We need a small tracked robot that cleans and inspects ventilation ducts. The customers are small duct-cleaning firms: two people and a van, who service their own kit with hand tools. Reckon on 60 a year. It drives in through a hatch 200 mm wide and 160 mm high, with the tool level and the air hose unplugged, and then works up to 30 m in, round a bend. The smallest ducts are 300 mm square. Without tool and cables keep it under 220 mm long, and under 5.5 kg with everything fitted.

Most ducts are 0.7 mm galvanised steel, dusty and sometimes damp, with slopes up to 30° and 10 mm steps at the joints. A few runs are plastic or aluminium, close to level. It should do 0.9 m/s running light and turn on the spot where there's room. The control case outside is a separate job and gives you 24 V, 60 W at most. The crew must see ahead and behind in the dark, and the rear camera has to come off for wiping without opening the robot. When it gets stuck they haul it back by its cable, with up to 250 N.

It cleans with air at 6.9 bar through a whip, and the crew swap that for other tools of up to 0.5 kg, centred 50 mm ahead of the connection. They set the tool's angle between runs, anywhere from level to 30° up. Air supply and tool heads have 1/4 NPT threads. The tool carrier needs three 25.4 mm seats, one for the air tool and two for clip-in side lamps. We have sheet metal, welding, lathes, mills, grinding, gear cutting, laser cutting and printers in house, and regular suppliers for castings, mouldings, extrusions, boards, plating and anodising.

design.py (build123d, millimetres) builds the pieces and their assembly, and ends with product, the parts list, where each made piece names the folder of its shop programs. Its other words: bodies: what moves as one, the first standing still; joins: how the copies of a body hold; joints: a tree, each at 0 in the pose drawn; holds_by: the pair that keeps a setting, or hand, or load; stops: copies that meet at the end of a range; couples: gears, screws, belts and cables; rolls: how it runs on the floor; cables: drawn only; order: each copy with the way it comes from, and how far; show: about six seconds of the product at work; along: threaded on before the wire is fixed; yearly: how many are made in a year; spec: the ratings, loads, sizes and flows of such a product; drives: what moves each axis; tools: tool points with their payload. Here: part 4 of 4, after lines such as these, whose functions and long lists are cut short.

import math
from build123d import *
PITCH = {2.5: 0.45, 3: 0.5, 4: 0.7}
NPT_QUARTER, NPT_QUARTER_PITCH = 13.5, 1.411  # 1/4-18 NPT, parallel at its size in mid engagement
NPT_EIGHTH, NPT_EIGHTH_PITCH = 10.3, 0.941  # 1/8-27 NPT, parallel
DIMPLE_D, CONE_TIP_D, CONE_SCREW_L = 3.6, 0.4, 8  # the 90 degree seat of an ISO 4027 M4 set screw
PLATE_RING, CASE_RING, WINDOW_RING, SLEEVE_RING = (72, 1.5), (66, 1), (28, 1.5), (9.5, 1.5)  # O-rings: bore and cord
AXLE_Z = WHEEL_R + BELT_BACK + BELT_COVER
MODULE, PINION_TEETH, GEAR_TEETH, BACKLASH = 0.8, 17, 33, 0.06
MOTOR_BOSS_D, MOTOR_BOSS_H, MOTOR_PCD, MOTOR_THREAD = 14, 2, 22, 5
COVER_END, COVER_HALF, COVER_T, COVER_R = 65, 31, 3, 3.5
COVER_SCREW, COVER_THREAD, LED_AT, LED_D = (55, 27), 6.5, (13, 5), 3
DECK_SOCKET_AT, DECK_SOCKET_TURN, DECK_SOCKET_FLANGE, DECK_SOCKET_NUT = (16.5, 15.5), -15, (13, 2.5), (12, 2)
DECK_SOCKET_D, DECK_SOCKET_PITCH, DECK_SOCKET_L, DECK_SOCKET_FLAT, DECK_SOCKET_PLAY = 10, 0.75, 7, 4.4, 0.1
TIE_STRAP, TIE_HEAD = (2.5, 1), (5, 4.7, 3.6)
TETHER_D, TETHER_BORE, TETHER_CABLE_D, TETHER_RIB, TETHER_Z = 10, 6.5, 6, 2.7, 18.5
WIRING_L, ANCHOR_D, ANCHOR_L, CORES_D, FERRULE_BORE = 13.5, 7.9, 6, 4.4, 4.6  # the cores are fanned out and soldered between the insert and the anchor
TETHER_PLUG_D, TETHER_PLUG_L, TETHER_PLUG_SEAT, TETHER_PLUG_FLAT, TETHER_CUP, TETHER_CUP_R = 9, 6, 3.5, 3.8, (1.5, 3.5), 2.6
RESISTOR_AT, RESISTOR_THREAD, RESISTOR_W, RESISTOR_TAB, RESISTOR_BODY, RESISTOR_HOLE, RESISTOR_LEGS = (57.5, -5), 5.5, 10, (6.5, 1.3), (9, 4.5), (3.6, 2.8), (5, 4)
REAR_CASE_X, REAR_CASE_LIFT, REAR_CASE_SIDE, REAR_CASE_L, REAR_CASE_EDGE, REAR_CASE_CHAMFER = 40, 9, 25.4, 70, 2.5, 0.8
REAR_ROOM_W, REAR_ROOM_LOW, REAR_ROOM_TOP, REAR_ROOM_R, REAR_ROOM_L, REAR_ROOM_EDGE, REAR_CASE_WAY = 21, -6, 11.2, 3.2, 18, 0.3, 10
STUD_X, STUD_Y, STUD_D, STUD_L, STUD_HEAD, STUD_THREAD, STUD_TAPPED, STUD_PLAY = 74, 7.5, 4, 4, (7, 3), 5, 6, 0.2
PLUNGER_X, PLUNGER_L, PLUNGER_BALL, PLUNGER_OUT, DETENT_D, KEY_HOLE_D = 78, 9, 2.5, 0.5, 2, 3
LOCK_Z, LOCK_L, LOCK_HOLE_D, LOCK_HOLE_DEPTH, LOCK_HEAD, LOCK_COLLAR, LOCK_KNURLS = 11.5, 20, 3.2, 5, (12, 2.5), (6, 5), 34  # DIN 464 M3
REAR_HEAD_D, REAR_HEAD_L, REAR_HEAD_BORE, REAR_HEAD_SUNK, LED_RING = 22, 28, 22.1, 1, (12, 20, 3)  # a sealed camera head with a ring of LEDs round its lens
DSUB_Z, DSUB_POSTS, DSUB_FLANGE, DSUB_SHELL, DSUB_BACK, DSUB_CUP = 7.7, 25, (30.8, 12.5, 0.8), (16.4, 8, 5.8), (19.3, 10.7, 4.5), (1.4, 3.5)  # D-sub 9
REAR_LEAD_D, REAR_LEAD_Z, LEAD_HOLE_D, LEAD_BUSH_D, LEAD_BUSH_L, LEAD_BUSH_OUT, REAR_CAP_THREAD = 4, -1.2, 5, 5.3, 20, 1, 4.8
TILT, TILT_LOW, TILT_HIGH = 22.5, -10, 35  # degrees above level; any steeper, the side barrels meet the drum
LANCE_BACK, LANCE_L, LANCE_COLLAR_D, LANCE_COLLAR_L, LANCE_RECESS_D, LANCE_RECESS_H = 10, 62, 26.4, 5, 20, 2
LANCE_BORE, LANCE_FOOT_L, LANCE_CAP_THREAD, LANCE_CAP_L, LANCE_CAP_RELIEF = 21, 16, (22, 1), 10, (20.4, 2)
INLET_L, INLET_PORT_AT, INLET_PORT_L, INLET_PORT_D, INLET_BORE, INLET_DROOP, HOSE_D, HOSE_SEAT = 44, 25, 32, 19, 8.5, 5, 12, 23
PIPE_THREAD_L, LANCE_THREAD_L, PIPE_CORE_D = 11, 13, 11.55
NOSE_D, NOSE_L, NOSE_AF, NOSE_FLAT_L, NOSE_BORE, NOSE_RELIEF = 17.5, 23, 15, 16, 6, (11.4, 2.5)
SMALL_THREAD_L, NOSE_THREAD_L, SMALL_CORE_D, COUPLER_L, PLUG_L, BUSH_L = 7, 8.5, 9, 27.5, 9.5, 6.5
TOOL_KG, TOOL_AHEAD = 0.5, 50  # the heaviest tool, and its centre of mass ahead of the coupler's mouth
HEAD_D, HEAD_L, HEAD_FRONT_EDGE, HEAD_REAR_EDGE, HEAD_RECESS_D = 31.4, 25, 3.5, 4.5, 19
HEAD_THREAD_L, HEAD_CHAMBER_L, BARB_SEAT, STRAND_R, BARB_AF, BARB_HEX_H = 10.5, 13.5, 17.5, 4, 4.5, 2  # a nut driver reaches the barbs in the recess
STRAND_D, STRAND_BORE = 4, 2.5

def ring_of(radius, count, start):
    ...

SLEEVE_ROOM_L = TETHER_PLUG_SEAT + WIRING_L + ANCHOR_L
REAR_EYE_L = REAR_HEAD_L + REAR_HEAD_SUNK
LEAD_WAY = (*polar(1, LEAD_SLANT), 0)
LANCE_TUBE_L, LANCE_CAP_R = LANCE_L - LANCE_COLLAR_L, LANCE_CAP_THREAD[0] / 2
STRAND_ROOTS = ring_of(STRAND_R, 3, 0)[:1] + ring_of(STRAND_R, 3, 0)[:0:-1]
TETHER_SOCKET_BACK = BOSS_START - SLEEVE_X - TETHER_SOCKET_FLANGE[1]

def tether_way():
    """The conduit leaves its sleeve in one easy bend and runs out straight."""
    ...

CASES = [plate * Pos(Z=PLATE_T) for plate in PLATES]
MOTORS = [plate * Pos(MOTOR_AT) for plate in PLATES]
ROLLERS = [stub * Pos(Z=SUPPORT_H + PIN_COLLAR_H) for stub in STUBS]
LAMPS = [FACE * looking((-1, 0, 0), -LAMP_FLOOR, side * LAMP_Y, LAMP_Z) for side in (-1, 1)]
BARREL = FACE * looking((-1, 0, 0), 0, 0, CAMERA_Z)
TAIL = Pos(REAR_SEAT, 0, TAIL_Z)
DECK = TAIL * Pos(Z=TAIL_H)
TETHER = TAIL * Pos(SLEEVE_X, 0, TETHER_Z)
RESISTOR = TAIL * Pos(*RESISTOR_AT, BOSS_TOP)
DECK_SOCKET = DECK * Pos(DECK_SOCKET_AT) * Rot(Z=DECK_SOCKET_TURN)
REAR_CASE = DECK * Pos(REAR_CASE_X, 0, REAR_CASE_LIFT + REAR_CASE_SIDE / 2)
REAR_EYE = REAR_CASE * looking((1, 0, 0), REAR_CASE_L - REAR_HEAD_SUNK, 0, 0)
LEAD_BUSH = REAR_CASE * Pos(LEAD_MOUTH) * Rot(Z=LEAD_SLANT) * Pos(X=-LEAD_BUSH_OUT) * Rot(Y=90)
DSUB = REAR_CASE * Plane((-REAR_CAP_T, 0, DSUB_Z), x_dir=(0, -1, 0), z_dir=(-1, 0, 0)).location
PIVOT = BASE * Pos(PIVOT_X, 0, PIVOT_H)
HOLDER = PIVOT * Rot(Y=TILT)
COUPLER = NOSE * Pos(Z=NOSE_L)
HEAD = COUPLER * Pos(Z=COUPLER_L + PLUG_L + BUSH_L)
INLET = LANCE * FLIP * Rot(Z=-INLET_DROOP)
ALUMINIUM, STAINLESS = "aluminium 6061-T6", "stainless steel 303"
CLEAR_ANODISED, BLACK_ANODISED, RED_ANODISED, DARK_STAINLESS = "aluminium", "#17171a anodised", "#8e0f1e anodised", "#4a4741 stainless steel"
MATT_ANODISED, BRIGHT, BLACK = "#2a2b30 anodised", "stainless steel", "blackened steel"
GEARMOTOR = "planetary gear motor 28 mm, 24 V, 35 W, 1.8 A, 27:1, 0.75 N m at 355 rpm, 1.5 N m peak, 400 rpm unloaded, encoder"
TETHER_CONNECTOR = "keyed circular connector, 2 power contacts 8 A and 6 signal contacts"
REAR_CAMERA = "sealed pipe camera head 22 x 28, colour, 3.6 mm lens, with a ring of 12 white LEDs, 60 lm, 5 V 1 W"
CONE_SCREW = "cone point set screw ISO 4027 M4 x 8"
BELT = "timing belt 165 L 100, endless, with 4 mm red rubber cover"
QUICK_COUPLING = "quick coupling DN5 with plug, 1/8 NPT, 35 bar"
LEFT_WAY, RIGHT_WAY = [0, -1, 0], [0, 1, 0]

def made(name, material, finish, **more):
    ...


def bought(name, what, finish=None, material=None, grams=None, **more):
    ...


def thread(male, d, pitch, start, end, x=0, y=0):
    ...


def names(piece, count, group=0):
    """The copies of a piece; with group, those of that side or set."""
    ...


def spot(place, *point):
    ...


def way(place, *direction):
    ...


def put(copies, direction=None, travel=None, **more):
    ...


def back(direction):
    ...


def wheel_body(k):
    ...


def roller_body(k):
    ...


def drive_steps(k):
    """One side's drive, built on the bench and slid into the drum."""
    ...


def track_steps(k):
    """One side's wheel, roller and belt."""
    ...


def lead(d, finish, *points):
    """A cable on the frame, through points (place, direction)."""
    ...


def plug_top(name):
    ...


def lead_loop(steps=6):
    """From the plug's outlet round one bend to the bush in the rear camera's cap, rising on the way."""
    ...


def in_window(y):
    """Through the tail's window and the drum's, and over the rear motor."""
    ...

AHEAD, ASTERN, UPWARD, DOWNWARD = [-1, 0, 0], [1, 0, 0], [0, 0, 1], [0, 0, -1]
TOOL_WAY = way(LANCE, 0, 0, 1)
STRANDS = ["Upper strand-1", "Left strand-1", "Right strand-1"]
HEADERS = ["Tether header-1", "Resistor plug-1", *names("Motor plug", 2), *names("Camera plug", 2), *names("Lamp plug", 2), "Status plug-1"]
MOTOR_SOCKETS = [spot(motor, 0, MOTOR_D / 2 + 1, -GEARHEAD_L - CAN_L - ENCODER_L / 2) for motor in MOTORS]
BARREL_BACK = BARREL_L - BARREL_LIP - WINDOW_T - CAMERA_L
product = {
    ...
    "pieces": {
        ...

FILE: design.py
        **made("Magnet cover", "stainless steel 304", "stainless steel"), **made("Deck strap", ALUMINIUM, CLEAR_ANODISED), **made("Control board", "FR4", "green"),
        **made("Camera clip", ALUMINIUM, BLACK_ANODISED), **made("Rear camera case", ALUMINIUM, BLACK_ANODISED), **made("Rear camera cap", ALUMINIUM, BLACK_ANODISED),
        **made("Hinge base", ALUMINIUM, CLEAR_ANODISED), **made("Tool holder", ALUMINIUM, CLEAR_ANODISED), **made("Pivot pin", STAINLESS, "stainless steel"),
        **made("Lance", ALUMINIUM, BLACK_ANODISED, threads=[thread(False, NPT_QUARTER, NPT_QUARTER_PITCH, 0, LANCE_THREAD_L), thread(False, *LANCE_CAP_THREAD, LANCE_TUBE_L, LANCE_TUBE_L - LANCE_THREAD_L)]),
        **made("Lance nose", ALUMINIUM, MATT_ANODISED, threads=[thread(True, NPT_QUARTER, NPT_QUARTER_PITCH, -NOSE_RELIEF[1], -PIPE_THREAD_L),
                                                                  thread(False, NPT_EIGHTH, NPT_EIGHTH_PITCH, NOSE_L, NOSE_L - NOSE_THREAD_L)]),
        **made("Whip head", ALUMINIUM, MATT_ANODISED, threads=[thread(False, NPT_QUARTER, NPT_QUARTER_PITCH, 0, HEAD_THREAD_L)]),
        **made("Lance cap", ALUMINIUM, MATT_ANODISED, threads=[thread(True, *LANCE_CAP_THREAD, -LANCE_CAP_RELIEF[1], -LANCE_CAP_L),
                                                                 thread(False, NPT_QUARTER, NPT_QUARTER_PITCH, LANCE_COLLAR_L - LANCE_RECESS_H, -LANCE_CAP_L)]),
        **bought("Gearmotor", GEARMOTOR, "steel", "steel", 225, threads=[thread(False, 3, PITCH[3], 0, -MOTOR_THREAD, x, y) for x, y in ring_of(MOTOR_PCD / 2, 4, 0)]),
        **bought("Gearmotor shaft", GEARMOTOR, "steel", "steel C45", 5.5),
        **bought("Track belt", BELT, "black rubber", "rubber", 36, flexible=True), **bought("Track tread", BELT, "#a8303f rubber", "rubber NR", 44, flexible=True),
        **bought("Axle bearing outer", "BEARING 6800"), **bought("Axle bearing inner", "BEARING 6800"),
        **bought("Roller large bearing outer", "BEARING 688"), **bought("Roller large bearing inner", "BEARING 688"),
        **bought("Roller small bearing outer", "BEARING 686"), **bought("Roller small bearing inner", "BEARING 686"),
        **bought("Shaft seal", "rotary shaft seal 10 x 18 x 4, type A, nbr", "black rubber", "rubber", 1.6),
        **{name: {"bought": "ORING %gx%g" % ring} for name, ring in (("Plate O ring", PLATE_RING), ("Case O ring", CASE_RING), ("Window O ring", WINDOW_RING), ("Sleeve O ring", SLEEVE_RING))},
        **bought("Bonded seal", "bonded seal M4, 4.5 x 7 x 1, nitrile", "zinc steel", "steel", 0.15), **bought("Key hole plug", "silicone plug 8.5 x 8", "black rubber", "silicone", 0.5),
        **bought("Key", "parallel key DIN6885 A 3 x 3 x 8, steel C45", "bright steel", "steel C45", 0.5),
        **bought("Dowel", "ISO2338 3x16"), **bought("Cross pin", "ISO2338 3x30"), **bought("Magnet", "MAGNET 25x8"),
        **bought("Case screw", "ISO4762 M4x30", BRIGHT), **bought("Motor screw", "ISO10642 M3x10", BRIGHT), **bought("Pinion set screw", "ISO4026 M3x3", BRIGHT), **bought("Hub screw", "ISO4762 M3x8", BRIGHT),
        **bought("Inner flange screw", "ISO10642 M2.5x10", BLACK), **bought("Rim screw", "ISO4762 M2.5x8", BLACK), **bought("Support screw", "ISO4762 M4x10", BRIGHT),
        **bought("Pin washer", "ISO7089 M3"), **bought("Pin screw", "ISO7380 M3x6", BLACK), **bought("Roller flange screw", "ISO10642 M2.5x8", BLACK),
        **bought("Face screw", "ISO4762 M2.5x14", BLACK), **bought("Barrel screw", "ISO7380 M3x5", BRIGHT), **bought("Tail upper screw", "ISO4762 M4x12", BRIGHT), **bought("Tail lower screw", "ISO4762 M4x10", BRIGHT),
        **bought("Tail cap screw", "ISO4762 M3x12", BRIGHT), **bought("Base screw", "ISO4762 M3x12", BRIGHT), **bought("Board screw", "ISO7380 M3x10", BRIGHT),
        **bought("Cover screw", "ISO10642 M3x8", BRIGHT), **bought("Strap screw", "ISO4762 M3x20", BRIGHT), **bought("Clip screw", "ISO7380 M3x8", BLACK),
        **bought("Camera cap screw", "ISO7380 M2.5x6", BRIGHT), **bought("Hinge screw", "ISO10642 M3x8", BLACK),
        **bought("Pinch screw", "ISO7380 M3x8", BLACK), **bought("Seat set screw", "ISO4026 M3x4", BRIGHT), **bought("Socket set screw", "ISO4026 M3x6", BRIGHT), **bought("Resistor screw", "ISO7380 M3x6", BLACK),
        **bought("Pivot spring pin", "slotted spring pin ISO 8752 3 x 16, heavy duty, 6.32 kN", "oiled spring steel", "spring steel", 0.53, flexible=True),
        **bought("Thumb screw", "knurled thumb screw DIN 464 M3 x 20, with collar and nylon locking patch", BRIGHT, STAINLESS, 4.2, threads=[thread(True, 3, PITCH[3], 0, -LOCK_L)]),
        **{name: piece for screw in ("Lance set screw", "Tether set screw")
           for name, piece in bought(screw, CONE_SCREW, BRIGHT, "stainless steel 304", 0.55, threads=[thread(True, 4, PITCH[4], CONE_TIP_D / 2 + CONE_SCREW_L, 2)]).items()},
        **bought("Camera case screw", "shoulder screw 4 x 4, M3, stainless", BRIGHT, "stainless steel 304", 1.5, threads=[thread(True, 3, PITCH[3], 0, -STUD_THREAD)]),
        **bought("Ball plunger", "ball plunger M4 x 9, slot, steel, 4 to 9 N", BLACK, "mild steel", 0.7, threads=[thread(True, 4, PITCH[4], -PLUNGER_L, 0)]),
        **bought("Lamp", "LED lamp module 20 mm with reflector, 160 lm, 350 mA, 1.1 W", "chrome", "aluminium", 3),
        **bought("Camera", "colour camera module 14 mm, 380 lines, 3.6 mm lens, 5 V 0.4 W", "black plastic", "ABS", 6), **bought("Status lamp", "LED 3", "green plastic"),
        **bought("Rear camera", REAR_CAMERA, DARK_STAINLESS, "stainless steel 304", 24), **bought("Rear lamp", REAR_CAMERA, "white plastic", "PC", 1),
        **bought("Tether plug", f"pin insert, with key and solder cups, of a {TETHER_CONNECTOR}", "black plastic", "PA6", 1.5),
        **bought("Tether socket", f"socket, in a flanged 12 mm shell, of a {TETHER_CONNECTOR}", "nickel", "brass", 5),
        **bought("Tether header", "Molex Nano-Fit header with plug, 2 x 4 ways, 6.5 A", "black plastic", "PA6", 2),
        **bought("Brake resistor", "thick film power resistor TO-220, 27 ohm, insulated tab, rated 35 W", "black plastic", "copper", 2), **bought("Resistor plug", "Molex Nano-Fit header with plug, 2 ways, 6.5 A", "black plastic", "PA6", 0.6),
        **bought("Motor plug", "Molex Nano-Fit header with plug, 6 ways, 6.5 A", "black plastic", "PA6", 1.5), **bought("Status plug", "JST ZH header with plug, 2 ways, 1 A", "white plastic", "PA6", 0.1),
        **bought("Camera plug", "JST PH header with plug, 3 ways, 2 A", "white plastic", "PA6", 0.3), **bought("Lamp plug", "JST PH header with plug, 2 ways, 2 A", "white plastic", "PA6", 0.2),
        **bought("Deck socket", "sealed M8 A snap-in panel socket, 3 pins, M10 x 0.75 with a flat, with wires, IP65", "nickel", "brass", 5, threads=[thread(True, DECK_SOCKET_D, DECK_SOCKET_PITCH, 0, -DECK_SOCKET_L)]),
        **bought("Deck socket nut", "thin panel nut M10x0.75, hexagon 12, 2 thick, brass", "nickel", "brass", 0.9, threads=[thread(False, DECK_SOCKET_D, DECK_SOCKET_PITCH, 0, DECK_SOCKET_NUT[1])]),
        **bought("Lead plug", "moulded M8 A snap-in plug, 3 pins, angled, on a braided lead, IP65", "black plastic", "PA6", 4),
        **bought("Cable tie", "nylon cable tie, 2.5 wide, 80 N, trimmed", "black plastic", "PA6", 0.1),
        **bought("Lead bush", "neoprene cable sleeve for a 4 mm lead, 20 long", "black rubber", "rubber", 0.1, flexible=True),
        **bought("D sub socket", "D-sub socket, 9 ways, solder cups, sealed", "chrome", "steel", 5),
        **bought("Jack post", "D-sub jack post, M3 stud", "chrome", "brass", 0.9, threads=[thread(True, 3, PITCH[3], 0, -5.5)]),
        **bought("Tether", "stainless interlock conduit 10 mm", "stainless steel", "stainless steel 304", 28, flexible=True),
        **bought("Tether potting", "two-part polyurethane potting rubber", "black rubber", "rubber", 0.5), **bought("Tether anchor", "copper crimp sleeve 6 x 8 x 6", "copper", "copper", 1.1),
        **bought("Tether ferrule", "stainless support ferrule 4.6 x 6, for crimping a braid", BRIGHT, "stainless steel 304", 0.5),
        **bought("Air inlet", "long push-in elbow 1/4 NPT, 12 mm tube, swivelling, 10 bar", "chrome", "brass", 80, threads=[thread(True, NPT_QUARTER, NPT_QUARTER_PITCH, 0, -10)]),
        **bought("Quick coupler", QUICK_COUPLING, "brass", "brass", 34, threads=[thread(True, NPT_EIGHTH, NPT_EIGHTH_PITCH, 0, -SMALL_THREAD_L)]),
        **bought("Coupler plug", QUICK_COUPLING, "chrome", "steel", 13, threads=[thread(True, NPT_EIGHTH, NPT_EIGHTH_PITCH, PLUG_L, PLUG_L + SMALL_THREAD_L)]),
        **bought("Reducing bush", "hexagon reducing bush 1/4 NPT x 1/8 NPT", "brass", "brass", 11,
                 threads=[thread(True, NPT_QUARTER, NPT_QUARTER_PITCH, BUSH_L, BUSH_L + 9), thread(False, NPT_EIGHTH, NPT_EIGHTH_PITCH, 0, SMALL_THREAD_L + 1)]),
        **bought("Barb", "barb fitting M3, hexagon 4.5, for tube 4 x 2.5, 10 bar", "brass", "brass", 0.4, threads=[thread(True, 3, PITCH[3], 0, -3.5)]),
        **{name: piece for copy in STRANDS for name, piece in bought(copy[:-2], "polyurethane air tube 4 x 2.5, 240 long, 10 bar", "#e6d925 plastic", "TPU", 2.2, flexible=True, tube=STRAND_D).items()},
    },
    "bodies": {
        "frame": ["Drum-1"],
        "left wheel": wheel_body(0), "right wheel": wheel_body(1),
        "left pinion": ["Gearmotor shaft-1", "Pinion-1", "Pinion set screw-1"], "right pinion": ["Gearmotor shaft-2", "Pinion-2", "Pinion set screw-2"],
        "left roller": roller_body(0), "right roller": roller_body(1),
        "tool": ["Tool holder-1", *names("Pinch screw", 2), "Lance set screw-1", *names("Seat set screw", 2), "Lance-1", "Lance cap-1", "Air inlet-1", "Lance nose-1", "Quick coupler-1"],
        "whip": ["Coupler plug-1", "Reducing bush-1", "Whip head-1", *names("Barb", 3), *STRANDS],
    },
    "joins": [
        *[[f"{a}-{n}", f"{b}-{n}", "press"] for n in (1, 2) for a, b in (("Dowel", "Side plate"), ("Shaft seal", "Gear case"), ("Roller pin", "Roller support"),
                                                                         ("Roller large bearing outer", "Roller"), ("Roller small bearing outer", "Roller"))],
        *[[ring, f"Axle-{k + 1}", "press"] for k in (0, 1) for ring in names("Axle bearing inner", 2, k)],
        *[[plug, "Tail-1", "press"] for plug in names("Key hole plug", 2)], ["Tether-1", "Tether sleeve-1", "crimp"], *[[copy, "Tether sleeve-1", "glue"] for copy in ("Tether potting-1", "Tether plug-1")],
        ["Tether anchor-1", "Tether ferrule-1", "crimp"], ["Lead plug-1", "Deck socket-1", "snap"], *[[pin, other, "press"] for pin in names("Pivot spring pin", 2) for other in ("Hinge base-1", "Pivot pin-1")],
        ["Face gasket-1", "Drum-1", "glue"], ["Deck gasket-1", "Tail-1", "glue"],  # the gaskets are self-adhesive
        *[[copy, "Lamp face-1", "glue"] for copy in names("Lamp", 2) + names("Lamp window", 2)],
        ["Camera-1", "Camera barrel-1", "glue"], ["Camera window-1", "Camera barrel-1", "glue"], ["Rear camera-1", "Rear camera case-1", "glue"], ["Rear lamp-1", "Rear camera-1", "glue"],
        *[[copy, "Magnet base-1", "glue"] for copy in names("Magnet", 4)], ["Status lamp-1", "Deck cover-1", "glue"], ["Lead bush-1", "Rear camera cap-1", "press"],
        *[["Magnet cover-1", copy, "glue"] for copy in names("Magnet", 4)], ["Rear camera cap-1", "Rear camera case-1", "glue"],
        *[[copy, "Control board-1", "solder"] for copy in HEADERS],
        *[[strand, barb, "press"] for strand, barb in zip(STRANDS, names("Barb", 3))],
    ],
    "joints": [
        *[{"name": f"{side} {part}", "type": "hinge", "on": "frame", "moves": f"{side} {part}", "at": spot(places[k]), "axis": [0, -1, 0]}
          for k, side in enumerate(("left", "right")) for part, places in (("wheel", CASES), ("pinion", MOTORS), ("roller", ROLLERS))],
        {"name": "tilt", "type": "hinge", "on": "frame", "moves": "tool", "at": spot(PIVOT), "axis": [0, 1, 0], "range": [TILT_LOW - TILT, TILT_HIGH - TILT], "holds_by": ["Tool holder-1", "Pivot pin-1"]},
        {"name": "whip", "type": "hinge", "on": "tool", "moves": "whip", "at": spot(COUPLER, 0, 0, COUPLER_L), "axis": TOOL_WAY, "holds_by": "load"},
    ],
    "stops": [{"joint": "tilt", "at": end - TILT, "between": ["Tool holder-1", "Hinge base-1"]} for end in (TILT_LOW, TILT_HIGH)],
    "couples": [couple for n, side in ((1, "left"), (2, "right")) for couple in (
        {"follows": f"{side} pinion", "drive": f"{side} wheel", "ratio": -GEAR_TEETH / PINION_TEETH, "between": [f"Pinion-{n}", f"Gear-{n}"]},
        {"follows": f"{side} roller", "drive": f"{side} wheel", "between": [f"Roller-{n}", f"Wheel-{n}"], "belt": f"Track belt-{n}"})],
    # The motor (1.5 ohm, 21 mN m an ampere, 0.15 A unloaded) and its 27:1 head (80%) give 0.75 N m at 1.8 A; x 33/17 x 0.97 is 1.4 at the wheel, and 2.6 at the bridge's 3.2 A.
    # Unloaded, on the 23 V that reach the robot, the belts run at 0.92 m/s. The 30 m of tether and air hose weigh 7.3 kg and drag 25 N, or 43 round a bend; belts and seals take 7 N.
    # With payload and all of that tether a wheel needs 1.15 N m on the level round a bend, 1.35 on 30 degrees, and 1.6 for a short rise of 45.
    # A turn on the spot on steel needs 1.3 N m at a friction of 0.8 and 1.6 at 1, or 2.0 with payload. On a vertical descent the magnets hold it to the wall and the tether is paid out by hand.
    # Where the magnets find no steel, the tail lifts at 0.6 g with the whip, and at 0.22 g with the full payload and the lance level (centre of mass 12 behind the axle, 54 high).
    # So the controller ramps every start and stop at 0.05 g and keeps to 0.3 m/s; only when the control case is set to the whip does it give 0.15 g and full speed.
    "drives": [{"joint": f"{side} wheel", "by": [f"Gearmotor-{n}", f"Gearmotor shaft-{n}"], "rated": 1.4, "peak": 2.6, "speed": 1150, "brake": False} for n, side in ((1, "left"), (2, "right"))],
    "tools": [{"on": "Quick coupler-1", "at": spot(COUPLER, 0, 0, COUPLER_L + TOOL_AHEAD), "payload_kg": TOOL_KG}],
    "rolls": {"along": AHEAD, "wheels": [["left wheel", "Wheel-1"], ["right wheel", "Wheel-2"]]},

    # Left and right gearmotor: one DRV8874 bridge each, limited to 3.2 A, by like motor leads (0.5 mm2, 6.5 A plugs, one pin order); their encoders take 5 V and go to the microcontroller by the same leads.
    # A bridge draws its motor's current times its duty, and reports that current. The microcontroller cuts the duty so that both together draw 2.05 A at most, and holds a motor to 1.8 A after 30 s at up to 2.4 A, or 5 s above that.
    # So the rated torque is there up to 0.38 m/s (57% duty), and the peak at a crawl (31% duty; 6.4 A in the motors, 2 A from the supply).
    # Brake resistor: the supply can't take current back, so the microcontroller reads the rail and from 27 V switches the resistor across it by a transistor (1 A, 27 W), by the resistor's lead.
    # Down 45 degrees at full speed the motors return 13 W, which warms the tail by 2 K in 30 m. If the rail still reaches 29 V, the bridges short the motors.
    # Lamps: 5 V, 350 mA each, through a ballast resistor and the dimmer transistor, by the lamp leads. Front and rear camera: 5 V by the camera leads, the rear one, with its ring of LEDs (0.2 A), through the deck socket.
    # Each video signal goes through a differential driver and up a twisted pair of its own, so that no motor current lies in its return. The cable has these two pairs, one for commands, and an aramid braid.
    # The rear camera's D-sub socket is its service port. Status lamp: a pin of the microcontroller. Commands: RS-485 by the tether; 200 ms without them, both motors ramp down and brake.
    # Air: 6.9 bar from a foot valve outside the duct, by 30 m of 12 x 9 hose to the inlet. Hose and coupler lose 0.8 bar, so the three barbs get 6.1 bar and pass about 400 litres a minute.
    # For work the inlet is swivelled up by 45 degrees, so that the hose arches back clear of the belt and the rear camera at every tilt; it is not fitted here.
    # The motor leads have 100 mm of spare length in the drum, so that a drive slides out before it is unplugged; they are drawn without it
    # The tether's eight cores lie slack between the anchor and their cups; they are drawn as one straight bundle
    "cables": [
        lead(CORES_D, "red plastic", (spot(TETHER, TETHER_PLUG_SEAT + TETHER_CUP[1], 0, 0), ASTERN), (spot(TETHER, SLEEVE_ROOM_L, 0, 0), ASTERN)),
        lead(TETHER_CABLE_D, "black rubber", (spot(TETHER, SLEEVE_ROOM_L, 0, 0), ASTERN), *[(spot(TETHER, *(tether_way() @ (k / 8))), tether_way() % (k / 8)) for k in range(9)]),
        lead(3, "red plastic", plug_top("tether"), (spot(TAIL, 39, -16, 33.5), AHEAD), (spot(TAIL, 29, -8, 26), (0, 0.7, -0.7)), (spot(TETHER, TETHER_SOCKET_BACK - TETHER_CUP[1], 0, 0), ASTERN)),
        lead(1.5, "black plastic", plug_top("brake"), (spot(RESISTOR, 0, RESISTOR_TAB[0] - RESISTOR_HOLE[1] + RESISTOR_BODY[0] + RESISTOR_LEGS[1], RESISTOR_BODY[1] / 2), LEFT_WAY)),
        lead(4, "red plastic", plug_top("left motor"), *in_window(-3.5), ((14, 12, AXLE_Z + 12), (0, 1, 0)), (MOTOR_SOCKETS[0], DOWNWARD)),
        lead(4, "red plastic", plug_top("right motor"), *in_window(3.5), ((0, -14, AXLE_Z + 15), (-0.5, -0.8, 0)), (MOTOR_SOCKETS[1], DOWNWARD)),
        *[lead(2, "white plastic", plug_top(name), *in_window(side * 8.5), (spot(LAMPS[k], 0, 0, -14), AHEAD), (spot(LAMPS[k]), AHEAD)) for k, (name, side) in enumerate((("left lamp", -1), ("right lamp", 1)))],
        lead(2.5, "yellow plastic", plug_top("front camera"), *in_window(0), ((0, 0, AXLE_Z + 3), AHEAD), (spot(BARREL, 0, 0, BARREL_BACK), AHEAD)),
        lead(1.5, "green plastic", plug_top("status"), (spot(DECK, *LED_AT, -COVER_T - 5), UPWARD)),
        lead(2.5, "yellow plastic", plug_top("rear camera"), (spot(DECK_SOCKET, 0, 0, -DECK_SOCKET_L), UPWARD)),
        lead(REAR_LEAD_D, "black fabric", *lead_loop(), (spot(LEAD_BUSH, 0, 0, LEAD_BUSH_L + TIE_HEAD[1]), LEAD_WAY)),
        lead(1.5, "yellow plastic", (spot(LEAD_BUSH, 0, 0, LEAD_BUSH_L + TIE_HEAD[1]), LEAD_WAY), (spot(REAR_CASE, REAR_ROOM_L + 3, 2, 0), (1, -0.5, 0)), (spot(REAR_EYE, 0, 0, -REAR_HEAD_L), ASTERN)),
        lead(1.5, "black plastic", (spot(DSUB, 0, 1.42, -DSUB_BACK[2] - DSUB_CUP[1]), ASTERN), (spot(REAR_CASE, REAR_ROOM_L, 0, 3), ASTERN), (spot(REAR_CASE, REAR_CASE_L - REAR_EYE_L, 0, 3), ASTERN)),
    ],
    "order": [
        put("Drum-1"), put("Hinge base-1", UPWARD, 30), put(names("Hinge screw", 4), UPWARD, 30),
        {"group": "tail", "steps": [put("Tail-1"), put("Window O ring-1", AHEAD, 10)]},
        put("@tail", ASTERN, 30), put(names("Tail upper screw", 2), ASTERN, 25), put(names("Bonded seal", 2, 3), ASTERN, 85), put(names("Tail lower screw", 2), ASTERN, 90), put(names("Key hole plug", 2), ASTERN, 15),
        # The board goes in while its bay is still empty; every lead comes after it.
        {"group": "board", "steps": [put("Control board-1"), put(HEADERS, UPWARD, 15)]},
        put("@board", UPWARD, 50), put(names("Board screw", 4), UPWARD, 50), put("Tether socket-1", path=[[-8.5, 0, 0], [0, 0, 40]]), put("Socket set screw-1", UPWARD, 25),
        put("Brake resistor-1", UPWARD, 25), put("Resistor screw-1", UPWARD, 25),
        {"group": "front camera", "steps": [put("Camera barrel-1"), put("Camera window-1", ASTERN, 30), put("Camera-1", ASTERN, 30)]},
        {"group": "lamp face", "steps": [put("Lamp face-1"), put(names("Lamp", 2), AHEAD, 30), put(names("Lamp window", 2), AHEAD, 20), put("@front camera", AHEAD, 30), put("Barrel screw-1", DOWNWARD, 15)]},
        put("Face gasket-1", AHEAD, 15), put("@lamp face", AHEAD, 30), put(names("Face screw", 2), AHEAD, 30),
        *drive_steps(0), *drive_steps(1),
        put("Tail cap-1", ASTERN, 20), put(names("Tail cap screw", 2), ASTERN, 25),
        # The cable is pushed right through the sleeve; in the open its braid is crimped on the ferrule and its cores are soldered to the insert. It is drawn back onto the shoulder, and potted last.
        {"group": "anchor", "steps": [put("Tether ferrule-1"), put("Tether anchor-1", ASTERN, 10)]},
        {"group": "tether", "steps": [put("Tether sleeve-1"), put("Sleeve O ring-1", AHEAD, 20), put("@anchor", AHEAD, 30), put("Tether plug-1", AHEAD, 10), put("Tether-1", ASTERN, 15),
                                      put("Tether potting-1", in_place="poured")]},
        put("@tether", ASTERN, 45), put("Tether set screw-1", UPWARD, 20),
        {"group": "magnet base", "steps": [put("Magnet base-1"), *[put(magnet, DOWNWARD, 15) for magnet in names("Magnet", 4)], put("Magnet cover-1", DOWNWARD, 10)]},
        put("@magnet base", DOWNWARD, 25), put(names("Base screw", 4), DOWNWARD, 30),
        {"group": "deck", "steps": [put("Deck cover-1"), put("Deck socket-1", UPWARD, 15), put("Deck socket nut-1", DOWNWARD, 10), put("Status lamp-1", DOWNWARD, 10)]},
        put("Deck gasket-1", UPWARD, 25), put("@deck", UPWARD, 30), put(names("Cover screw", 2), UPWARD, 20), put("Deck strap-1", UPWARD, 30), put(names("Strap screw", 2), UPWARD, 30),
        put("Lead plug-1", UPWARD, 20),
        {"group": "holder", "steps": [put("Tool holder-1"), put(names("Pinch screw", 2), back(TOOL_WAY), 12), put(names("Seat set screw", 2), way(HOLDER, 0, 0, 1), 10)]},
        put("@holder", way(HOLDER, 0, 0, 1), 30), put("Pivot pin-1", RIGHT_WAY, 70), put(names("Pivot spring pin", 2), ASTERN, 20),
        *track_steps(0), *track_steps(1),
        {"group": "lance", "steps": [put("Lance-1"), put("Lance cap-1", TOOL_WAY, 15), put("Lance nose-1", TOOL_WAY, 20), put(["Quick coupler-1", "Coupler plug-1"], TOOL_WAY, 15)]},
        put("@lance", TOOL_WAY, 30), put("Lance set screw-1", way(HOLDER, 0, 0, 1), 12), put("Air inlet-1", back(TOOL_WAY), 12),
        {"group": "camera cap", "steps": [put("Rear camera cap-1"), put("Lead bush-1", back(LEAD_WAY), 25), put("Cable tie-1", in_place="tied"), put("D sub socket-1", AHEAD, 15), put(names("Jack post", 2), AHEAD, 15)]},
        {"group": "rear camera", "steps": [put("Rear camera case-1"), put(["Rear camera-1", "Rear lamp-1"], ASTERN, 35), put("@camera cap", AHEAD, 25),
                                           put("Camera cap screw-1", LEFT_WAY, 15), put("Camera cap screw-2", RIGHT_WAY, 15), put(names("Camera case screw", 2), DOWNWARD, 20),
                                           put("Camera clip-1", path=[[-15, 0, 0], [0, 0, -25]]), put("Ball plunger-1", DOWNWARD, 15), put("Thumb screw-1", RIGHT_WAY, 25)]},
        put("@rear camera", UPWARD, 30), put(names("Clip screw", 2), UPWARD, 40),
        {"group": "whip", "steps": [put("Whip head-1"), put("Reducing bush-1", back(TOOL_WAY), 15), put(names("Barb", 3), TOOL_WAY, 20), *[put(strand, TOOL_WAY, 12) for strand in STRANDS]]},
        put("@whip", TOOL_WAY, 15),
    ],
    "show": [{"light": True, "seconds": 0.4}, {"move": {"tilt": -8}, "seconds": 0.9}, {"move": {"roll": 320, "whip": 1080}, "seconds": 2.2, "steady": True},
             {"move": {"tilt": TILT_HIGH - TILT}, "seconds": 1}, {"move": {"roll": 0, "whip": 2160, "tilt": 0}, "seconds": 2}],
    "spec": {"grams": 5000, "volts": 24, "watts": 60, "mates": [["Lance-1", "1/4 NPT"], ["Whip head-1", "1/4 NPT"]],
             "loads": [{"joint": "left wheel", "newton_metres": 2.6}, {"joint": "right wheel", "newton_metres": 2.6}, {"in": "Lance-1", "bar": 6.9}, {"in": "Whip head-1", "bar": 6.9},
                       {"on": "Tether sleeve-1", "newtons": 250, "way": ASTERN},  # hauled back by its tether
                       {"on": "Rear camera case-1", "newtons": 100, "way": DOWNWARD, "at": spot(REAR_CASE, REAR_CASE_L - 5, 0, REAR_CASE_SIDE / 2)},  # a hand leans on it until the robot tips
                       {"on": "Rear camera case-1", "newtons": 100, "way": ASTERN},  # it catches on a ledge, against the tracks' pull
                       {"on": "Roller-1", "newtons": 200, "way": UPWARD}, {"on": "Wheel-1", "newtons": 300, "way": UPWARD}],  # dropped off a step
             "flows": [{"of": "air", "bar": 6.9, "in": spot(INLET, 0, 2 - INLET_PORT_L, INLET_PORT_AT), "out": spot(HEAD, *STRAND_ROOTS[0], HEAD_L), "bore": 1.5}]},
}
